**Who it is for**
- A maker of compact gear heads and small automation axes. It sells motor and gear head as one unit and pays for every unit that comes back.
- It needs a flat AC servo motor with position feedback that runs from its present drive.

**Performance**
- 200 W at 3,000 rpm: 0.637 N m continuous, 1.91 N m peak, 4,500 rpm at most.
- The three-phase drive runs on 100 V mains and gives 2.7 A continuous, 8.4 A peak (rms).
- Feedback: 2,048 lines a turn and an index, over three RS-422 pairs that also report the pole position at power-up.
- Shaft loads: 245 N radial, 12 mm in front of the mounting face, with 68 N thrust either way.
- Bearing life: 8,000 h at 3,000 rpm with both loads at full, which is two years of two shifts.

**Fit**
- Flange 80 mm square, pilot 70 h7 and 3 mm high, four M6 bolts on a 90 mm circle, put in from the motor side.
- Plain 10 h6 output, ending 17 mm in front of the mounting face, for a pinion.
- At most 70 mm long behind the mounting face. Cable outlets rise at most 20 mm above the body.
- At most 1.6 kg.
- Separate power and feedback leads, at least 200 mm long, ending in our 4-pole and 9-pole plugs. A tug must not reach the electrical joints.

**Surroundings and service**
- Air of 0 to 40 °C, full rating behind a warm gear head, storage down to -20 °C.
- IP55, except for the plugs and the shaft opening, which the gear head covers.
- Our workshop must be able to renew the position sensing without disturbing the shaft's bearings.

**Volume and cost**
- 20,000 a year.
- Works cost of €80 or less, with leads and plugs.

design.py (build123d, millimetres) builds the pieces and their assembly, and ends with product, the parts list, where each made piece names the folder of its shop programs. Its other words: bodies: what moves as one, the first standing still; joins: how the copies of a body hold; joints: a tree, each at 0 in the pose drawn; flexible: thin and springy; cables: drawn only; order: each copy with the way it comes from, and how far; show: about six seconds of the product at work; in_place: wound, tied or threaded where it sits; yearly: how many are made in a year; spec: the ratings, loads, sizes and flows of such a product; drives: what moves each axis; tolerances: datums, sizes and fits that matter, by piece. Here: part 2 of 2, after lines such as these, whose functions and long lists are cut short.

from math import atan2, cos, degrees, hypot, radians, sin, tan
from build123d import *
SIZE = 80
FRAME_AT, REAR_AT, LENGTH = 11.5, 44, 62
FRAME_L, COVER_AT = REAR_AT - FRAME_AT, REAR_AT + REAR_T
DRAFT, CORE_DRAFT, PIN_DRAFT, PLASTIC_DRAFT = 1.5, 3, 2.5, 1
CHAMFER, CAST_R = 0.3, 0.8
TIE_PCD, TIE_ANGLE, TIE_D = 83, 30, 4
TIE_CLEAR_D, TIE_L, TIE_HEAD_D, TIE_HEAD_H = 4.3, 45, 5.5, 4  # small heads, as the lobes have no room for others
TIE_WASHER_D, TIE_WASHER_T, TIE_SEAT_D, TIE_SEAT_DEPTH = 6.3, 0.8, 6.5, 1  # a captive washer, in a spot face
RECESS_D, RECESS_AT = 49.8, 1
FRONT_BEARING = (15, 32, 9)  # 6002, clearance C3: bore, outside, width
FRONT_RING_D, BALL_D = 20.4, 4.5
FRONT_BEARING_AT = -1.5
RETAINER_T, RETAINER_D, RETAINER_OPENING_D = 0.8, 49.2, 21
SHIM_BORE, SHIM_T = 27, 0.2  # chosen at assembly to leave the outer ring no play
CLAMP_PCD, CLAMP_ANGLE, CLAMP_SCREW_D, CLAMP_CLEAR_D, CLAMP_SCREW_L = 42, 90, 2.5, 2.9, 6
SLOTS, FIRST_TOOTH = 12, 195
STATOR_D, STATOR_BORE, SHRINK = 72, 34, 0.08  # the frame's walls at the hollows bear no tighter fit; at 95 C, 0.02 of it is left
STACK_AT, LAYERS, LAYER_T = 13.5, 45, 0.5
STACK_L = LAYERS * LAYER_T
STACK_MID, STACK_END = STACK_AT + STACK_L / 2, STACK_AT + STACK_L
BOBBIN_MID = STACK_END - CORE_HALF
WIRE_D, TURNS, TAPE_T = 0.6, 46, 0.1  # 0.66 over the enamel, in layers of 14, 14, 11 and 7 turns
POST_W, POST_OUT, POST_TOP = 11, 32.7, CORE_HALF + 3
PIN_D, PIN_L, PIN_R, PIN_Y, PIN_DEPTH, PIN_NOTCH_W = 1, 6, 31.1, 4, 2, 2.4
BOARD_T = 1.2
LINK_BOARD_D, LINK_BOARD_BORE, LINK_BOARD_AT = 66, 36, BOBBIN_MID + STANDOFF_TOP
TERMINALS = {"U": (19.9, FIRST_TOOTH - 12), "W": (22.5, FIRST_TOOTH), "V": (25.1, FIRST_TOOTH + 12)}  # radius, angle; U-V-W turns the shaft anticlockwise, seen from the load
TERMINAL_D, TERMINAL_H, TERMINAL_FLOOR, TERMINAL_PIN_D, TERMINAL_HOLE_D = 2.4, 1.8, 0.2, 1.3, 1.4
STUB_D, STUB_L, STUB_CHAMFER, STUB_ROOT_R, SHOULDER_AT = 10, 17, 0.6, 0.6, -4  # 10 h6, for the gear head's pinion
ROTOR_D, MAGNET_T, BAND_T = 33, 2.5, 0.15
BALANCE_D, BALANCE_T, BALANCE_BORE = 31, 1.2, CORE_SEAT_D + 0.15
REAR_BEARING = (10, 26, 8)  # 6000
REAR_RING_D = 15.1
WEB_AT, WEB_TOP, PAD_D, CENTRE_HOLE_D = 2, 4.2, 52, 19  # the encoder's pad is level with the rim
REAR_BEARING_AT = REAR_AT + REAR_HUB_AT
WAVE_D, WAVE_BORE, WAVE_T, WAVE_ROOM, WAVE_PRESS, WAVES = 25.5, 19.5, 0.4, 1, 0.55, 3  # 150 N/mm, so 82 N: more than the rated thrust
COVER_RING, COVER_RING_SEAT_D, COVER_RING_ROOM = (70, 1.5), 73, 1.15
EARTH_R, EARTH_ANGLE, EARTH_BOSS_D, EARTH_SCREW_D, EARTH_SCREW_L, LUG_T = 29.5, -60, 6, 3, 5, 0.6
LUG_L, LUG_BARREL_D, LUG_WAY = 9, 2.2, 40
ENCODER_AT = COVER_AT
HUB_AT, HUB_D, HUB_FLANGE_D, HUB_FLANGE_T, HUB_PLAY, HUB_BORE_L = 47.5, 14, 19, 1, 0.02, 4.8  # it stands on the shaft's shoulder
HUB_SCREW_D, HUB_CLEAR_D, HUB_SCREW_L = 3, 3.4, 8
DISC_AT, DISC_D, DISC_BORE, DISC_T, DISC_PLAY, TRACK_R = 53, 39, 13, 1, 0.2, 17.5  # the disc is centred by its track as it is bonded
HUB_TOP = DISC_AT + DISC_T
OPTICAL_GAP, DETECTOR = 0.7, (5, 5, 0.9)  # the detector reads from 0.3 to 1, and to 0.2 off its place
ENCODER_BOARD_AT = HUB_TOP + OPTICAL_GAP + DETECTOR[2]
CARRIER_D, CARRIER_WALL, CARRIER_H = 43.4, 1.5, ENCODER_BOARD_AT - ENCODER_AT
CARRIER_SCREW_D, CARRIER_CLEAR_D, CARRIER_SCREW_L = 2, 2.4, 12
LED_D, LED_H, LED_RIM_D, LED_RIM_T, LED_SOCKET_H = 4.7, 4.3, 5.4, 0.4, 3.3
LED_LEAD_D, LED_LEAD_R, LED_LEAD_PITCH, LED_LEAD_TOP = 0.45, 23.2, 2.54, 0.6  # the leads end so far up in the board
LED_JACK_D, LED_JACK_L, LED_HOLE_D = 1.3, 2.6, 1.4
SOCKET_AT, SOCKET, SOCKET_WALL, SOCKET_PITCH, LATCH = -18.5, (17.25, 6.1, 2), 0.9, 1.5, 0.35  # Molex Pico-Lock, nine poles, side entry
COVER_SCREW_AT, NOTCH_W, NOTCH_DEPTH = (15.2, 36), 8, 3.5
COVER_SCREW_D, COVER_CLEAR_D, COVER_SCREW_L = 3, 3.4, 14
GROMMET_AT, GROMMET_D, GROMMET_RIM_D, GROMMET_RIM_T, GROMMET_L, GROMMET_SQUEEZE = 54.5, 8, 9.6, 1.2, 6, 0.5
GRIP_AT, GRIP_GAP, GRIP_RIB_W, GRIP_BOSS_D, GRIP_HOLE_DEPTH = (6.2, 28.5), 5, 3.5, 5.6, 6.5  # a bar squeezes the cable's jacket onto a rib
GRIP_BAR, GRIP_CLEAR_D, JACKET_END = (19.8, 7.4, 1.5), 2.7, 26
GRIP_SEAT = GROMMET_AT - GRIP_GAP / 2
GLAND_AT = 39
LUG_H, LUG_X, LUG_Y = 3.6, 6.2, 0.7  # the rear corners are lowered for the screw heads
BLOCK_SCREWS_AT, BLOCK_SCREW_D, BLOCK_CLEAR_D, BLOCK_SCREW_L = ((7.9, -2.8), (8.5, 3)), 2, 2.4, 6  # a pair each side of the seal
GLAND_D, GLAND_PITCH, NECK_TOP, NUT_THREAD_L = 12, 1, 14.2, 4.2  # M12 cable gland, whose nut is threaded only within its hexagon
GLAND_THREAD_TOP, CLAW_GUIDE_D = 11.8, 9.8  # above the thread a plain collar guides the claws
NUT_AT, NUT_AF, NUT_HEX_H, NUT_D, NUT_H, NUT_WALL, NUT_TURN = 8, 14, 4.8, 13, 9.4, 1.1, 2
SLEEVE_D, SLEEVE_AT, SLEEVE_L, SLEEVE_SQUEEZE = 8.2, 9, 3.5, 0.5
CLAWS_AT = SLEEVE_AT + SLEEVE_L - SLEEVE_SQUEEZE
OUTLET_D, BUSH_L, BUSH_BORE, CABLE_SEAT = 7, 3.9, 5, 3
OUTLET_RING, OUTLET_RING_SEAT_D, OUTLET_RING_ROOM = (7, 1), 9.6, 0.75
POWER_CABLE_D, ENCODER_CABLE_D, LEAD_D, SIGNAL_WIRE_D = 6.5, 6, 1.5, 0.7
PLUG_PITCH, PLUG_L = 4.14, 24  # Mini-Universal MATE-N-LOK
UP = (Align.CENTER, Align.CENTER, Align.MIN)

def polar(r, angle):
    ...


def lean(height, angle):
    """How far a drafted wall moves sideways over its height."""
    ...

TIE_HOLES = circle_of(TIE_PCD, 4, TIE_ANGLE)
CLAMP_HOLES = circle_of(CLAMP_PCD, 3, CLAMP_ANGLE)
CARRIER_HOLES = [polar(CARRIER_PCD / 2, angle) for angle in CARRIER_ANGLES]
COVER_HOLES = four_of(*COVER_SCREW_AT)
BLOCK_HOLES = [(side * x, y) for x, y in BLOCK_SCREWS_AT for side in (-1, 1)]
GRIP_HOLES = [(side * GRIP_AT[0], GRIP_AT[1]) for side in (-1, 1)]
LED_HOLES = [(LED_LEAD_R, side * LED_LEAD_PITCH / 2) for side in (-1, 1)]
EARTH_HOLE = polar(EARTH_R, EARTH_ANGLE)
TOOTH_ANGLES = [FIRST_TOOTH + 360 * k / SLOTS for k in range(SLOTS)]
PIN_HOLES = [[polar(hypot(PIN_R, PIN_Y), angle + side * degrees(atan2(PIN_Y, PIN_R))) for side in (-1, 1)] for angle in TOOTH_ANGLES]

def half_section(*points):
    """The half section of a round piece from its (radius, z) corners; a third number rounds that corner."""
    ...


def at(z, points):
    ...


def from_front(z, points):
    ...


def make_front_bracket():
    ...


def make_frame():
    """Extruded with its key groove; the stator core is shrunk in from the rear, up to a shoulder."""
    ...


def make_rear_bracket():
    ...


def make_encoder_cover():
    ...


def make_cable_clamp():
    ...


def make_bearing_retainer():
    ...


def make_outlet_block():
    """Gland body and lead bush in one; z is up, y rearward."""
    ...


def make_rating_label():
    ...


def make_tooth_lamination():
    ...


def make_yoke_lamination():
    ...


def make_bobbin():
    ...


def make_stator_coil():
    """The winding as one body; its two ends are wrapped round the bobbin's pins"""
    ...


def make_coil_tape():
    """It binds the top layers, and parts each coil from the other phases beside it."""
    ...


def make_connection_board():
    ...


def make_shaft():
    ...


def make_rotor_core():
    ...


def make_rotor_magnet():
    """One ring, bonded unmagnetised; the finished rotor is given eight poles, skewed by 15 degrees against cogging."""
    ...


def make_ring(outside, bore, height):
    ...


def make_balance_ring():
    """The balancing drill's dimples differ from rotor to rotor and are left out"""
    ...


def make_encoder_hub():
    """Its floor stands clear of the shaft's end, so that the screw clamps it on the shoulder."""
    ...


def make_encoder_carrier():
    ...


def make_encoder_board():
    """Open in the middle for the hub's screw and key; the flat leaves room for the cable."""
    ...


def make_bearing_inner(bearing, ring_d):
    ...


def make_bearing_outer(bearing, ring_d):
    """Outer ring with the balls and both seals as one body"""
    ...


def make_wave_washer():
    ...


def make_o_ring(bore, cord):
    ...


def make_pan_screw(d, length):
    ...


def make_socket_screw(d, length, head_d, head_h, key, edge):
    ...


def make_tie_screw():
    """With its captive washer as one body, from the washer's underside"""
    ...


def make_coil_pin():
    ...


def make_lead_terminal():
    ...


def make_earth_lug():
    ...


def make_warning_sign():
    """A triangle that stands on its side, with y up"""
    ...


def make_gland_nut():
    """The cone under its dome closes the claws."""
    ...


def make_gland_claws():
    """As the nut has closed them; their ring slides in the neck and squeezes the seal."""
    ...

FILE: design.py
def make_grommet():
    rim, body, bore = GROMMET_RIM_D / 2, (GROMMET_D + GROMMET_SQUEEZE) / 2, ENCODER_CABLE_D / 2
    with BuildPart() as grommet:
        revolve(half_section(
            (bore, GROMMET_RIM_T), (rim, GROMMET_RIM_T, 0.8), (rim, 0), (body, 0), (body, -GROMMET_L), (rim, -GROMMET_L),
            (body, -GROMMET_L - GROMMET_RIM_T), (bore, -GROMMET_L - GROMMET_RIM_T),
        ), Axis.Z)
    return grommet.part


def make_encoder_led():
    """TO-46 can with a lens; its leads are formed to rise through the carrier's guide."""
    reach, drop, top = LED_LEAD_R - TRACK_R, -0.5, LED_RIM_T + CARRIER_H + LED_LEAD_TOP
    with BuildPart() as led:
        revolve(half_section((0, 0), (LED_RIM_D / 2, 0), (LED_RIM_D / 2, LED_RIM_T), (LED_D / 2, LED_RIM_T), (LED_D / 2, LED_H, 1.2), (0, LED_H)), Axis.Z)
        for _, y in LED_HOLES:
            with BuildLine():
                FilletPolyline((0, y, 0.2), (0, y, drop), (reach, y, drop), (reach, y, top), radius=0.35)
            with BuildSketch(Plane((0, y, 0.2))):
                Circle(LED_LEAD_D / 2)
            sweep()
    return led.part


def make_led_socket():
    """A shell with a funnel, and a spring contact that grips the lead; its origin is level with the board's top."""
    outer, grip = LED_JACK_D / 2, LED_LEAD_D / 2 - 0.02
    with BuildPart() as jack:
        revolve(half_section((outer - 0.05, -LED_JACK_L), (outer, -LED_JACK_L), (outer, 0), (outer + 0.25, 0), (outer + 0.25, 0.3), (grip, 0.3), (grip, 0.6 - LED_JACK_L)), Axis.Z)
    return jack.part


def make_photodetector():
    with BuildPart() as chip:
        Box(*DETECTOR, align=UP)
    return chip.part


def make_encoder_socket():
    """Its mouth faces +y; the plug's latches catch in the windows of its cheeks."""
    width, depth, height = SOCKET
    with BuildPart() as socket:
        Box(width, depth, height, align=UP)
        with Locations((0, depth / 2, 0.2)):
            Box(width - 2 * SOCKET_WALL, depth - 1.5, height - 0.4, align=(Align.CENTER, Align.MAX, Align.MIN), mode=Mode.SUBTRACT)
        with Locations((0, 1.2, 0.4)):
            Box(width, 1.6, height - 0.8, align=UP, mode=Mode.SUBTRACT)
    return socket.part


def make_harness_plug():
    """Enters the socket along -y; its origin is the socket's. A latch springs out from each side of its nose."""
    width, depth, height = SOCKET
    side, nose, back = width / 2 - SOCKET_WALL - 0.03, 1.5 - depth / 2, depth / 2 + 1.5
    with BuildPart() as plug:
        with BuildSketch(Plane.XY.offset(0.45)):
            with BuildLine():
                Polyline((0, nose), (side - CHAMFER, nose), (side, nose + CHAMFER), (side, 0.6), (side + LATCH, 1.6), (side + LATCH, 1.95), (side, 1.95), (side, back),
                         (side - 0.4, back), (side - 0.4, nose + 0.6), (side - 1.1, nose + 0.6), (side - 1.1, back), (0, back))
                mirror(about=Plane.YZ)
            make_face()
        extrude(amount=height - 0.9, dir=(0, 0, 1))
        with Locations((0, nose, 0.22)):
            Box(2 * (side - 1.1), back - nose, height - 0.44, align=(Align.CENTER, Align.MIN, Align.MIN))
    return plug.part


def make_cable_plug(rows):
    """A square of rows x rows contacts in keyed silos, with a latch; it lies on z = 0 and takes its cable at x = 0."""
    side = rows * PLUG_PITCH + 1.5
    with BuildPart() as plug:
        Box(PLUG_L * 0.6, side, side, align=(Align.MIN, Align.CENTER, Align.MIN))
        with BuildSketch(Plane.YZ.offset(PLUG_L * 0.6)) as silos:
            with Locations((0, side / 2)):
                with GridLocations(PLUG_PITCH, PLUG_PITCH, rows, rows):
                    RectangleRounded(3.6, 3.6, 1)
                    Circle(1.1, mode=Mode.SUBTRACT)
            with Locations(((1 - rows) * PLUG_PITCH / 2 - 0.9, side / 2 + (1 - rows) * PLUG_PITCH / 2 - 1.45)):
                Rectangle(1.8, 0.7)
        extrude(amount=PLUG_L * 0.4)
        with BuildSketch(Plane.XZ):
            Polygon((9, side), (11, side), (11, side + 1), (19, side + 1), (19, side), (22, side + 1.2), (22, side + 2.2), (3, side + 2.8), (3, side + 1.6), (9, side + 1.2), align=None)
        extrude(amount=2, both=True)
    return plug.part


# ---------------------------------------------------------------- places

MOTOR = Location(Plane((0, 0, SIZE / 2), x_dir=(-1, 0, 0), z_dir=(0, 1, 0)))
OUTLET = Pos(0, GLAND_AT, SIZE)
POWER_PLUG = Pos(-62, 58, 0) * Rot(0, 0, 62)
ENCODER_PLUG = Pos(-72, 72, 0) * Rot(0, 0, 52)
ENCODER_BOARD_TOP = ENCODER_BOARD_AT + BOARD_T
GROMMET_TOP = SIZE - lean(GROMMET_AT - COVER_AT, DRAFT)
HARNESS = MOTOR * Pos(SOCKET_AT, 0, ENCODER_BOARD_TOP) * Rot(0, 0, 90)
LUG = MOTOR * Pos(*EARTH_HOLE, REAR_AT + WEB_AT) * Rot(0, 0, LUG_WAY) * Rot(180, 0, 0)


def along(z, angle=0):
    return MOTOR * Pos(0, 0, z) * Rot(0, 0, angle)


if __name__ == "__main__":
    tooth, yoke, bobbin, coil, tape = make_tooth_lamination(), make_yoke_lamination(), make_bobbin(), make_stator_coil(), make_coil_tape()
    balance_ring, pin, terminal, jack = make_balance_ring(), make_coil_pin(), make_lead_terminal(), make_led_socket()
    clamp_screw, cover_screw = make_pan_screw(CLAMP_SCREW_D, CLAMP_SCREW_L), make_pan_screw(COVER_SCREW_D, COVER_SCREW_L)
    carrier_screw, outlet_screw = make_pan_screw(CARRIER_SCREW_D, CARRIER_SCREW_L), make_pan_screw(BLOCK_SCREW_D, BLOCK_SCREW_L)
    tie_screw = make_tie_screw()
    layers = [STACK_AT + k * LAYER_T for k in range(LAYERS)]

    assembly = Compound(children=[
        along(0) * make_front_bracket(),  # Front bracket-1
        along(FRAME_AT) * make_frame(),  # Frame-1
        along(REAR_AT) * make_rear_bracket(),  # Rear bracket-1
        along(COVER_AT) * make_encoder_cover(),  # Encoder cover-1
        *[MOTOR * place * tie_screw for place in at(COVER_AT - TIE_SEAT_DEPTH, TIE_HOLES)],  # Tie screw
        *[MOTOR * place * cover_screw for place in at(LENGTH - NOTCH_DEPTH, COVER_HOLES)],  # Cover screw
        along(COVER_AT - COVER_RING_ROOM / 2) * make_o_ring(*COVER_RING),  # Cover seal-1
        MOTOR * Location(Plane((SIZE / 2, 0, (FRAME_AT + REAR_AT) / 2), x_dir=(0, 1, 0), z_dir=(1, 0, 0))) * make_rating_label(),  # Rating label-1
        MOTOR * Location(Plane((-SIZE / 2, 0, (FRAME_AT + REAR_AT) / 2), x_dir=(0, 0, 1), z_dir=(-1, 0, 0))) * make_warning_sign(),  # Warning sign-1

        along(RECESS_AT) * make_bearing_retainer(),  # Bearing retainer-1
        along(FRONT_BEARING_AT - SHIM_T) * make_ring(FRONT_BEARING[1] - 0.6, SHIM_BORE, SHIM_T),  # Bearing shim-1
        *[MOTOR * place * clamp_screw for place in from_front(RECESS_AT - RETAINER_T, CLAMP_HOLES)],  # Retainer screw
        along(FRONT_BEARING_AT) * make_bearing_inner(FRONT_BEARING, FRONT_RING_D),  # Front bearing inner ring-1
        along(FRONT_BEARING_AT) * make_bearing_outer(FRONT_BEARING, FRONT_RING_D),  # Front bearing outer ring-1
        along(REAR_BEARING_AT) * make_bearing_inner(REAR_BEARING, REAR_RING_D),  # Rear bearing inner ring-1
        along(REAR_BEARING_AT) * make_bearing_outer(REAR_BEARING, REAR_RING_D),  # Rear bearing outer ring-1
        along(REAR_AT + WEB_AT - WAVE_PRESS / 2) * make_wave_washer(),  # Wave washer-1

        along(0) * make_shaft(),  # Shaft-1
        along(STACK_AT) * make_rotor_core(),  # Rotor core-1
        along(STACK_AT) * make_rotor_magnet(),  # Rotor magnet-1
        along(STACK_AT + CHAMFER) * make_ring(ROTOR_D + 2 * BAND_T, ROTOR_D, STACK_L - 2 * CHAMFER),  # Magnet band-1
        *[along(z) * balance_ring for z in (STACK_AT - BALANCE_T, STACK_END)],  # Balance ring

        *[along(z) * yoke for z in layers],  # Yoke lamination
        *[along(z) * tooth for z in layers],  # Tooth lamination
        *[along(BOBBIN_MID, angle) * bobbin for angle in TOOTH_ANGLES],  # Bobbin
        *[along(BOBBIN_MID, angle) * coil for angle in TOOTH_ANGLES],  # Stator coil
        *[along(BOBBIN_MID, angle) * tape for angle in TOOTH_ANGLES],  # Coil tape
        *[MOTOR * place * pin for pair in PIN_HOLES for place in at(BOBBIN_MID + POST_TOP - PIN_DEPTH, pair)],  # Coil pin
        along(LINK_BOARD_AT) * make_connection_board(),  # Connection board-1
        *[along(LINK_BOARD_AT + BOARD_T, angle) * Pos(r, 0) * terminal for r, angle in TERMINALS.values()],  # Lead terminal
        LUG * make_earth_lug(),  # Earth lug-1
        LUG * Pos(0, 0, LUG_T) * make_socket_screw(EARTH_SCREW_D, EARTH_SCREW_L, 5.7, 1.65, 2, 1.4),  # Earth screw-1

        OUTLET * make_outlet_block(),  # Outlet block-1
        OUTLET * Pos(0, 0, OUTLET_RING_ROOM / 2) * make_o_ring(*OUTLET_RING),  # Outlet seal-1
        *[OUTLET * place * outlet_screw for place in at(LUG_H, BLOCK_HOLES)],  # Outlet screw
        OUTLET * Pos(0, 0, SLEEVE_AT) * make_ring(SLEEVE_D - 0.1, POWER_CABLE_D, SLEEVE_L),  # Gland seal-1
        OUTLET * Pos(0, 0, CLAWS_AT) * make_gland_claws(),  # Gland claws-1
        OUTLET * Pos(0, 0, NUT_AT) * Rot(0, 0, NUT_TURN) * make_gland_nut(),  # Gland nut-1
        POWER_PLUG * make_cable_plug(2),  # Power plug-1

        along(ENCODER_AT) * make_encoder_carrier(),  # Encoder carrier-1
        MOTOR * Pos(TRACK_R, 0, ENCODER_AT - LED_RIM_T) * make_encoder_led(),  # Encoder LED-1
        along(HUB_AT) * make_encoder_hub(),  # Encoder hub-1
        along(HUB_TOP) * make_socket_screw(HUB_SCREW_D, HUB_SCREW_L, 5.5, 3, 2.5, 0.3),  # Hub screw-1
        along(DISC_AT) * make_ring(DISC_D, DISC_BORE, DISC_T),  # Code disc-1
        MOTOR * Pos(TRACK_R, 0, HUB_TOP + OPTICAL_GAP) * make_photodetector(),  # Photodetector-1
        along(ENCODER_BOARD_AT) * make_encoder_board(),  # Encoder board-1
        *[MOTOR * place * jack for place in at(ENCODER_BOARD_TOP, LED_HOLES)],  # LED socket
        *[MOTOR * place * carrier_screw for place in at(ENCODER_BOARD_TOP, CARRIER_HOLES)],  # Encoder screw
        HARNESS * make_encoder_socket(),  # Encoder socket-1
        HARNESS * make_harness_plug(),  # Harness plug-1
        Pos(0, GROMMET_AT, GROMMET_TOP) * make_grommet(),  # Grommet-1
        MOTOR * Pos(0, GRIP_AT[1], GRIP_SEAT - GRIP_BAR[2]) * make_cable_clamp(),  # Cable clamp-1
        *[MOTOR * place * clamp_screw for place in from_front(GRIP_SEAT - GRIP_BAR[2], GRIP_HOLES)],  # Clamp screw
        ENCODER_PLUG * make_cable_plug(3),  # Encoder plug-1
    ])


# ---------------------------------------------------------------- product

FRONT, REAR, ABOVE, BELOW = [0, -1, 0], [0, 1, 0], [0, 0, 1], [0, 0, -1]


def copies(name, count, first=1):
    return [f"{name}-{k}" for k in range(first, first + count)]


def point(x, y, z, place=MOTOR):
    return [round(v, 2) for v in (place * Pos(x, y, z)).position]


def outward(angle):
    x, y = polar(1, angle)
    return [round(-x, 4), 0, round(y, 4)]


def put(names, way, travel):
    return {"put": [names] if isinstance(names, str) else names, "from": way, "travel": travel}


def chain(names, how):
    return [[a, b, how] for a, b in zip(names, names[1:])]


def cable(d, finish, points, start, end):
    """A fixed cable through points, with the way that it runs to the second and arrives at the last."""
    ways = [start, start, *[[q - p for p, q in zip(a, b)] for a, b in zip(points[1:], points[3:])], end]
    return {"d": d, "finish": finish, "through": [["stator", place, way] for place, way in zip(points, ways)]}


def lead(d, finish, *corners):
    """A fixed lead that runs straight from corner to corner, and rounds each with a radius of three diameters."""
    corners = [Vector(corner) for corner in corners]
    ways = [(b - a).normalized() for a, b in zip(corners, corners[1:])]
    through = [(corners[0], ways[0])]
    for corner, into, out in zip(corners[1:], ways, ways[1:]):
        reach = lean(3 * d, into.get_angle(out) / 2)
        through += [(corner - into * reach, into), (corner + out * reach, out)]
    through.append((corners[-1], ways[-1]))
    return {"d": d, "finish": finish, "through": [["stator", *[[round(v, 3) for v in vector] for vector in pair]] for pair in through]}


YOKES, TEETH = copies("Yoke lamination", LAYERS), copies("Tooth lamination", LAYERS)
PINS = [copies("Coil pin", 2, 1 + 2 * k) for k in range(SLOTS)]
BOBBINS, COILS, TAPES = copies("Bobbin", SLOTS), copies("Stator coil", SLOTS), copies("Coil tape", SLOTS)
LEAD_STEP, LEAD_LEVEL = LEAD_D + 0.1, LINK_BOARD_AT + BOARD_T + TERMINAL_FLOOR + LEAD_D / 2


def stacked(name, layers):
    """The die presses each layer into the one before it."""
    return {"group": name, "steps": [{"put": layers[:1]}, *[put(layer, REAR, 5) for layer in layers[1:]]]}


def winding(k):
    # the bobbin is moulded over its pins, not pushed on
    return {"group": f"winding {k + 1}", "steps": [{"put": PINS[k]}, put(BOBBINS[k], FRONT, 10), *[{"put": [name], "in_place": "wound"} for name in (COILS[k], TAPES[k])]]}


def way_down(side, row, turn_at):
    """The four cores come down the bush two by two, and climb through the board's notch to its rear."""
    x, z, level = side * LEAD_STEP / 2, GLAND_AT - 0.5 + row * LEAD_STEP, LEAD_LEVEL + row * LEAD_STEP
    knee = STATOR_D / 2 - 1.5 + 0.6 * row
    return [point(x, SIZE / 2 + CABLE_SEAT, z), point(x, knee, z), point(x, knee - 5.4, level), point(x, turn_at, level)]


def phase_lead(finish, side, row, turn_at, phase):
    """It lies in a slack bow over a quarter of the board, so that no pull reaches its terminal."""
    r, end = TERMINALS[phase]
    bow = [point(*polar(r + 0.3, 125 + (end - 135) * k / 3), LEAD_LEVEL) for k in range(4)]
    return lead(LEAD_D, finish, *way_down(side, row, turn_at), *bow, point(r, -TERMINAL_D / 2, LEAD_LEVEL, along(0, end)))


def earth_lead():
    """It runs over a third of the way round, so that the rear bracket can lie beside the frame while the lug is screwed on."""
    bow = [point(*polar(EARTH_R + 0.8, angle), LEAD_LEVEL + LEAD_STEP) for angle in (55, 30, 5, -20)]
    return lead(LEAD_D, "green plastic", *way_down(1, 1, 22.8), *bow, *[point(x, 0, LUG_BARREL_D / 2, LUG) for x in (LUG_L + 3, LUG_L)])


def signal_wire(k, finish):
    """The nine wires lie three by three in a bow beside the board, so that the cover lifts off before the plug is drawn."""
    u, v = [(SIGNAL_WIRE_D + 0.1) * (place - 1) for place in divmod(k, 3)]
    high, pole = ENCODER_BOARD_TOP + 1.3, (4 - k) * SOCKET_PITCH
    return lead(SIGNAL_WIRE_D, finish, point(-u, JACKET_END, GROMMET_AT + v), point(-u, JACKET_END - 3 + u, GROMMET_AT + v), point(-19 - u / 2, JACKET_END - 3 + u, GROMMET_AT + v),
                point(-28.5 - u, 12 + u / 2, high + v), point(-28.5 - u, pole, high + v), *[point(pole, SOCKET[1] / 2 + y, SOCKET[2] / 2, HARNESS) for y in (2.5, 1.5)])


BLACK = "#25282a paint"

product = {
    "name": "Flat AC servo motor, 200 W, 80 mm flange",
    "yearly": 20000,
    "pieces": {
        "Front bracket": {"folder": "front_bracket", "material": "aluminium A380", "finish": "aluminium"},
        "Frame": {"folder": "frame", "material": "aluminium 6061-T6", "finish": BLACK},
        "Rear bracket": {"folder": "rear_bracket", "material": "aluminium A380", "finish": BLACK},
        "Encoder cover": {"folder": "encoder_cover", "material": "aluminium A380", "finish": BLACK},
        "Bearing retainer": {"folder": "bearing_retainer", "material": "steel DC01", "finish": "blackened steel"},
        "Cable clamp": {"folder": "cable_clamp", "material": "steel DC01", "finish": "zinc steel"},
        "Shaft": {"folder": "shaft", "material": "steel C45", "finish": "steel"},
        "Rotor core": {"folder": "rotor_core", "material": "free-cutting steel 11SMnPb30", "finish": "steel"},
        "Balance ring": {"folder": "balance_ring", "material": "brass C260", "finish": "brass"},
        "Yoke lamination": {"folder": "yoke_lamination", "material": "electrical steel M400-50A", "finish": "steel"},
        "Tooth lamination": {"folder": "tooth_lamination", "material": "electrical steel M400-50A", "finish": "steel"},
        "Bobbin": {"folder": "bobbin", "material": "PBT-GF30 V0", "finish": "black plastic"},
        "Connection board": {"folder": "connection_board", "material": "FR4", "finish": "green plastic"},
        "Outlet block": {"folder": "outlet_block", "material": "PA6-GF30 V0", "finish": "black plastic",
                         "threads": [{"male": True, "d": GLAND_D, "pitch": GLAND_PITCH, "from": [0, 0, GLAND_THREAD_TOP], "to": [0, 0, NUT_AT]}]},
        "Encoder hub": {"folder": "encoder_hub", "material": "aluminium 6061-T6", "finish": "aluminium"},
        "Encoder carrier": {"folder": "encoder_carrier", "material": "PBT-GF30", "finish": "black plastic"},
        "Encoder board": {"folder": "encoder_board", "material": "FR4", "finish": "green plastic"},
        "Rating label": {"folder": "rating_label", "material": "PET", "finish": "#c4c7c9 plastic"},

        "Front bearing inner ring": {"bought": "BEARING 6002"},
        "Front bearing outer ring": {"bought": "BEARING 6002"},
        "Rear bearing inner ring": {"bought": "BEARING 6000"},
        "Rear bearing outer ring": {"bought": "BEARING 6000"},
        "Bearing shim": {"bought": "shim washer 27 x 31.4 x 0.2", "material": "spring steel", "finish": "steel", "grams": 0.3},
        "Wave washer": {"bought": "wave spring washer 19.5 x 25.5 x 0.4, 1.55 high, for bearing 6000, 82 N at 1.0", "material": "spring steel", "finish": "blackened steel", "flexible": True, "grams": 0.7},
        # All screws but the earth screw go in with thread locker. The tie screws are drawn up to 1.6 N m, or 2 kN: at -20 C, once settled,
        # each still holds 0.9 kN, and at 95 C its washer bears with 165 MPa.
        "Tie screw": {"bought": "small-head socket cap screw M4x45, class 10.9, with captive hardened washer 6.3 x 0.8", "material": "bolt steel 23MnB4", "finish": "zinc steel",
                      "grams": 5.1, "threads": [{"male": True, "d": TIE_D, "pitch": 0.7, "from": [0, 0, 20 + TIE_WASHER_T - TIE_L], "to": [0, 0, TIE_WASHER_T - TIE_L]}]},
        **dict.fromkeys(["Retainer screw", "Clamp screw"], {
            "bought": "pan head screw JIS B1111 M2.5x6, cross recess", "material": "cold-heading steel C10C", "finish": "blackened steel", "grams": 0.4,
            "threads": [{"male": True, "d": CLAMP_SCREW_D, "pitch": 0.45, "from": [0, 0, 0], "to": [0, 0, -CLAMP_SCREW_L]}]}),
        "Cover screw": {"bought": "ISO7045 M3x14", "finish": "blackened steel"},
        "Outlet screw": {"bought": "ISO7045 M2x6", "finish": "blackened steel"},
        "Encoder screw": {"bought": "ISO7045 M2x12"},
        "Earth screw": {"bought": "ISO7380 M3x5"},
        "Hub screw": {"bought": "ISO4762 M3x8"},
        "Cover seal": {"bought": "ORING 70x1.5", "material": "rubber NBR"},
        "Outlet seal": {"bought": "ORING 7x1", "material": "rubber NBR"},
        "Rotor magnet": {"bought": "radially oriented ring magnet NdFeB N42SH 33 x 28 x 22.5, nickel plated", "material": "NdFeB", "finish": "nickel", "grams": 40.5},
        "Magnet band": {"bought": "glass-fibre banding tape with epoxy resin", "material": "glass fibre", "finish": "#c9b26b plastic", "grams": 0.65},
        "Stator coil": {"bought": f"enamelled copper wire {WIRE_D} mm, class B, wound as a coil of {TURNS} turns", "material": "copper", "finish": "copper", "grams": 8.2},
        "Coil tape": {"bought": "polyester insulating tape, class B, two laps", "material": "PET", "finish": "#d9b93a plastic", "grams": 0.1},
        "Coil pin": {"bought": "tinned brass terminal pin 1 x 6", "material": "brass C260", "finish": "tin", "grams": 0.04},
        "Lead terminal": {"bought": "forked solder terminal 2.4 x 1.8, 10 A", "material": "brass C360", "finish": "tin", "grams": 0.04},
        "Earth lug": {"bought": "crimp ring terminal with locking teeth M3, 0.75 mm2", "material": "copper", "finish": "tin", "grams": 0.2},
        "Gland nut": {"bought": "cable gland cap nut M12x1", "material": "PA6", "finish": "black plastic", "grams": 0.9,
                      "threads": [{"male": False, "d": GLAND_D, "pitch": GLAND_PITCH, "from": [0, 0, 0], "to": [0, 0, NUT_THREAD_L]}]},
        "Gland claws": {"bought": "cable gland clamping cage M12, eight claws", "material": "PA6", "finish": "black plastic", "grams": 0.1},
        "Gland seal": {"bought": "cable gland sealing sleeve M12, for cable of 6 to 6.5 mm", "material": "rubber NBR", "finish": "black rubber", "grams": 0.08},
        "Grommet": {"bought": "sealing grommet for 6 mm cable", "material": "rubber NBR", "finish": "black rubber", "grams": 0.4},
        "Code disc": {"bought": "chromed glass code disc 39 x 13, 2048 lines, index and three pole tracks", "material": "glass", "finish": "clear", "grams": 2.7},
        # Its slit mask lies on the chip. The cells of A, B and their inverses alternate within every line, and all six tracks are read differentially.
        "Photodetector": {"bought": "six-channel phased-array encoder sensor with LED current control, optoQFN32 5 x 5, 5 V, 400 kHz, 110 C", "material": "epoxy",
                          "finish": "#8a6a2a plastic", "grams": 0.1},
        "Encoder LED": {"bought": "infrared LED 850 nm 50 mA, TO-46 with collimating lens, 125 C", "material": "steel", "finish": "gold", "grams": 0.3},
        "LED socket": {"bought": "bottom-entry pin receptacle with spring contact, for leads of 0.45", "material": "brass C360", "finish": "gold", "grams": 0.03},
        "Encoder socket": {"bought": "board socket Molex Pico-Lock 504050-0991, 9 poles, 2 A, 105 C", "material": "PA6", "finish": "#e8e0c8 plastic", "grams": 0.3},
        "Harness plug": {"bought": "keyed and latched plug Molex Pico-Lock 504051-0901, 9 poles, 2 A, 105 C", "material": "PA6", "finish": "white plastic", "grams": 0.2},
        "Power plug": {"bought": "keyed plug Mini-Universal MATE-N-LOK, 4 poles, 600 V 9 A", "material": "PA6", "finish": "#ece8dc plastic", "grams": 3},
        "Encoder plug": {"bought": "keyed plug Mini-Universal MATE-N-LOK, 9 poles", "material": "PA6", "finish": "#ece8dc plastic", "grams": 6},
        "Warning sign": {"bought": "self-adhesive hot-surface sign ISO 7010-W017, 21 x 19", "material": "PET", "finish": "#f4c20d plastic", "grams": 0.05},
    },
    "bodies": {
        "stator": ["Front bracket-1", "Frame-1"],
        "rotor": ["Shaft-1", "Rotor core-1", "Rotor magnet-1", "Magnet band-1", *copies("Balance ring", 2), "Front bearing inner ring-1",
                  "Rear bearing inner ring-1", "Encoder hub-1", "Hub screw-1", "Code disc-1"],
    },
    "joins": [
        ["Rotor core-1", "Shaft-1", "press"],
        ["Front bearing inner ring-1", "Shaft-1", "press"],
        ["Rear bearing inner ring-1", "Shaft-1", "press"],
        # Neutral-curing silicone adhesive (addition cure), baked with the band at 120 C while a fixture centres the magnet:
        # the rotor never runs so hot, so the core never stretches the brittle ring.
        *[[name, "Rotor core-1", "glue"] for name in ["Rotor magnet-1", *copies("Balance ring", 2)]],
        ["Magnet band-1", "Rotor magnet-1", "glue"],
        *chain(YOKES, "press"), *chain(TEETH, "press"),  # the dimples
        *[[tooth, yoke, "press"] for tooth, yoke in zip(TEETH, YOKES)],  # shrunk together
        *[[yoke, "Frame-1", "press"] for yoke in YOKES],  # shrunk together over retaining compound for 175 C, which holds the core if heat takes up the fit
        # dipping varnish bonds each bobbin to its whole tooth
        *[[bobbin, TEETH[-1], "glue"] for bobbin in BOBBINS],
        *[[tape, coil, "glue"] for tape, coil in zip(TAPES, COILS)],
        *[[coil, bobbin, "linked"] for coil, bobbin in zip(COILS, BOBBINS)],
        *[join for k in range(SLOTS) for pin in PINS[k] for join in ([BOBBINS[k], pin, "overmould"], [pin, COILS[k], "solder"], [pin, "Connection board-1", "solder"])],
        *[[name, "Connection board-1", "solder"] for name in copies("Lead terminal", 3)],
        ["Code disc-1", "Encoder hub-1", "glue"],
        ["Encoder LED-1", "Encoder carrier-1", "glue"],
        *[[name, "Encoder board-1", "solder"] for name in ("Photodetector-1", "Encoder socket-1", *copies("LED socket", 2))],
        ["Harness plug-1", "Encoder socket-1", "snap"],
        ["Rating label-1", "Frame-1", "glue"],
        ["Warning sign-1", "Frame-1", "glue"],
    ],
    "joints": [{"name": "shaft", "type": "hinge", "on": "stator", "moves": "rotor", "at": point(0, 0, STACK_MID), "axis": FRONT}],
    # It loses 32 W at its rating: in air of 40 C the frame reaches 75 C on its rated plate, and 95 C behind a gear head.
    "drives": [{"joint": "shaft", "by": ["Stator coil-1", "Rotor magnet-1"], "rated": 0.637, "peak": 1.91, "speed": 27000, "brake": False}],
    # Rails, both from the servo drive in its cabinet, which holds the fuses and the overload trip, and whose stop button opens the contactor ahead of it:
    #   motor: 3-phase PWM from 100 V mains, 2.7 A rated, 8.4 A peak; power plug, 4 x 0.75 mm2 (U red, V white, W blue, earth green),
    #     lead terminals, connection board, coil pins, four coils a phase in star; the earth core is screwed to the rear bracket
    #   encoder: 5 V, 0.1 A; encoder plug, screened cable, harness plug, encoder board, detector, and the LED in its sockets;
    #     three RS-422 pairs (A, B, index; the pole signals at power-up) are to go back to the drive's encoder input, but the board still lacks the multiplexer and line driver for them
    "cables": [
        cable(POWER_CABLE_D, "black rubber", [point(0, 0, CABLE_SEAT, OUTLET), point(0, 0, NUT_AT + NUT_H - 1, OUTLET), [-9, 35, 112], [-39, 23, 117], [-69, 12, 103], [-91, 3, 71],
                                              [-83, 20, 35], [-73, 39, 13], point(0, 0, 4.9, POWER_PLUG)], ABOVE, [0.47, 0.88, 0]),
        cable(ENCODER_CABLE_D, "black rubber", [point(0, JACKET_END, GROMMET_AT), [0, GROMMET_AT, SIZE + 1], [-7, 49, 103], [-31, 40, 114], [-66, 28, 111], [-91, 18, 85], [-101, 17, 58],
                                                [-94, 30, 33], [-85, 52, 15], point(0, 0, 7, ENCODER_PLUG)], ABOVE, [0.62, 0.79, 0]),
        phase_lead("red plastic", 1, 0, 19.3, "U"),
        phase_lead("white plastic", -1, 0, 23.8, "V"),
        phase_lead("blue plastic", -1, 1, 21.3, "W"),
        earth_lead(),
        *[signal_wire(k, f"{colour} plastic") for k, colour in enumerate(("white", "red", "black", "blue", "grey", "yellow", "orange", "green", "brown"))],
    ],
    "order": [
        {"group": "rotor", "steps": [
            {"put": ["Shaft-1"]},
            put("Balance ring-1", REAR, 45),
            put("Rotor core-1", REAR, 45),
            put("Rotor magnet-1", REAR, 45),
            put("Balance ring-2", REAR, 25),
            {"put": ["Magnet band-1"], "in_place": "wound"},  # then the rotor is magnetised and balanced
            put(["Rear bearing inner ring-1", "Rear bearing outer ring-1"], REAR, 25),
        ]},
        stacked("teeth", TEETH),
        stacked("yoke", YOKES),
        *[winding(k) for k in range(SLOTS)],
        {"group": "connection board", "steps": [{"put": ["Connection board-1"]}, put(copies("Lead terminal", 3), REAR, 10)]},

        {"group": "stator", "steps": [
            {"put": ["@teeth"]},  # on a mandrel
            *[put(f"@winding {k + 1}", outward(angle), 20) for k, angle in enumerate(TOOTH_ANGLES)],
            put("@yoke", FRONT, 35),  # warmed to 150 C, it slides on with 0.08 to spare
            put("@connection board", REAR, 15),  # then the stator is dipped and baked
            put("Frame-1", FRONT, 40),  # warmed to 150 C, it slides on with 0.14 to spare
            put("Outlet seal-1", ABOVE, 10),
            put("Outlet block-1", ABOVE, 15),
            put(copies("Outlet screw", 4), ABOVE, 20),
            put("Gland seal-1", ABOVE, 10),
            put("Gland claws-1", ABOVE, 10),
            put("Gland nut-1", ABOVE, 15),
        ]},
        {"group": "rear bracket", "steps": [{"put": ["Rear bracket-1"]}, put("Earth lug-1", FRONT, 12), put("Earth screw-1", FRONT, 15), put("Wave washer-1", FRONT, 15)]},
        {"group": "carrier", "steps": [{"put": ["Encoder carrier-1"]}, put("Encoder LED-1", FRONT, 15)]},
        {"group": "code wheel", "steps": [{"put": ["Encoder hub-1"]}, put("Code disc-1", REAR, 8)]},
        {"group": "encoder board", "steps": [{"put": ["Encoder board-1"]}, put("Encoder socket-1", REAR, 8), put(copies("LED socket", 2), REAR, 8), put("Photodetector-1", FRONT, 8)]},
        {"group": "cover", "steps": [{"put": ["Encoder cover-1"]}, put("Grommet-1", ABOVE, 15), put("Cable clamp-1", FRONT, 10), put(copies("Clamp screw", 2), FRONT, 15)]},
        {"put": ["Front bracket-1"]},
        put(["Front bearing inner ring-1", "Front bearing outer ring-1"], FRONT, 15),
        put("Bearing shim-1", FRONT, 10),
        put("Bearing retainer-1", FRONT, 10),
        put(copies("Retainer screw", 3), FRONT, 15),
        put("@rotor", REAR, 40),  # pressed in to its collar; a tube backs the inner ring through the retainer's opening
        # both spigots are wetted with liquid sealant, and the brackets are centred in a fixture until the tie screws are tight
        put("@stator", REAR, 50),
        put("@rear bracket", REAR, 25),
        put(copies("Tie screw", 4), REAR, 55),
        put("@carrier", REAR, 15),
        put("@code wheel", REAR, 15),
        put("Hub screw-1", REAR, 15),  # run up lightly
        put("@encoder board", REAR, 12),
        put("Harness plug-1", outward(180), 10),
        # With the shaft turning, the board is shifted on its pegs until the signals peak, and screwed down. Then direct current locks the rotor,
        # a hollow pin key turns the hub to the edge of U through the board's middle, and the hub's screw is drawn up through the key to 0.6 N m.
        put(copies("Encoder screw", 3), REAR, 18),
        put("Cover seal-1", REAR, 15),
        put("@cover", REAR, 20),
        put(copies("Cover screw", 4), REAR, 22),
        put("Rating label-1", outward(0), 8),
        put("Warning sign-1", outward(180), 8),
        put(["Power plug-1", "Encoder plug-1"], ABOVE, 20),  # crimped to the cables, once these are threaded through gland and grommet
    ],
    "show": [
        {"move": {"shaft": 90}, "seconds": 0.6},
        {"move": {"shaft": 180}, "seconds": 0.6},
        {"move": {"shaft": 1440}, "seconds": 2.8},
        {"move": {"shaft": 0}, "seconds": 2},
    ],
    "tolerances": {"Frame": {"features": [{"at": [0, 0, STACK_MID - FRAME_AT], "d": STATOR_D - SHRINK, "size": "H7"}]}},  # the stator's seat
    "spec": {
        "grams": 1400, "volts": 100, "watts": 200, "ip": 55,  # the IP number leaves out the plugs, and the shaft's opening with the recess round it
        "mates": [["Front bracket-1", "PCD 90"]],
        "loads": [{"on": "Shaft-1", "newtons": 245, "way": BELOW, "at": point(0, 0, 5 - STUB_L)},
                  {"on": "Shaft-1", "newtons": 68, "way": REAR, "at": point(0, 0, -STUB_L)},
                  {"joint": "shaft", "newton_metres": 1.91}],
    },
}
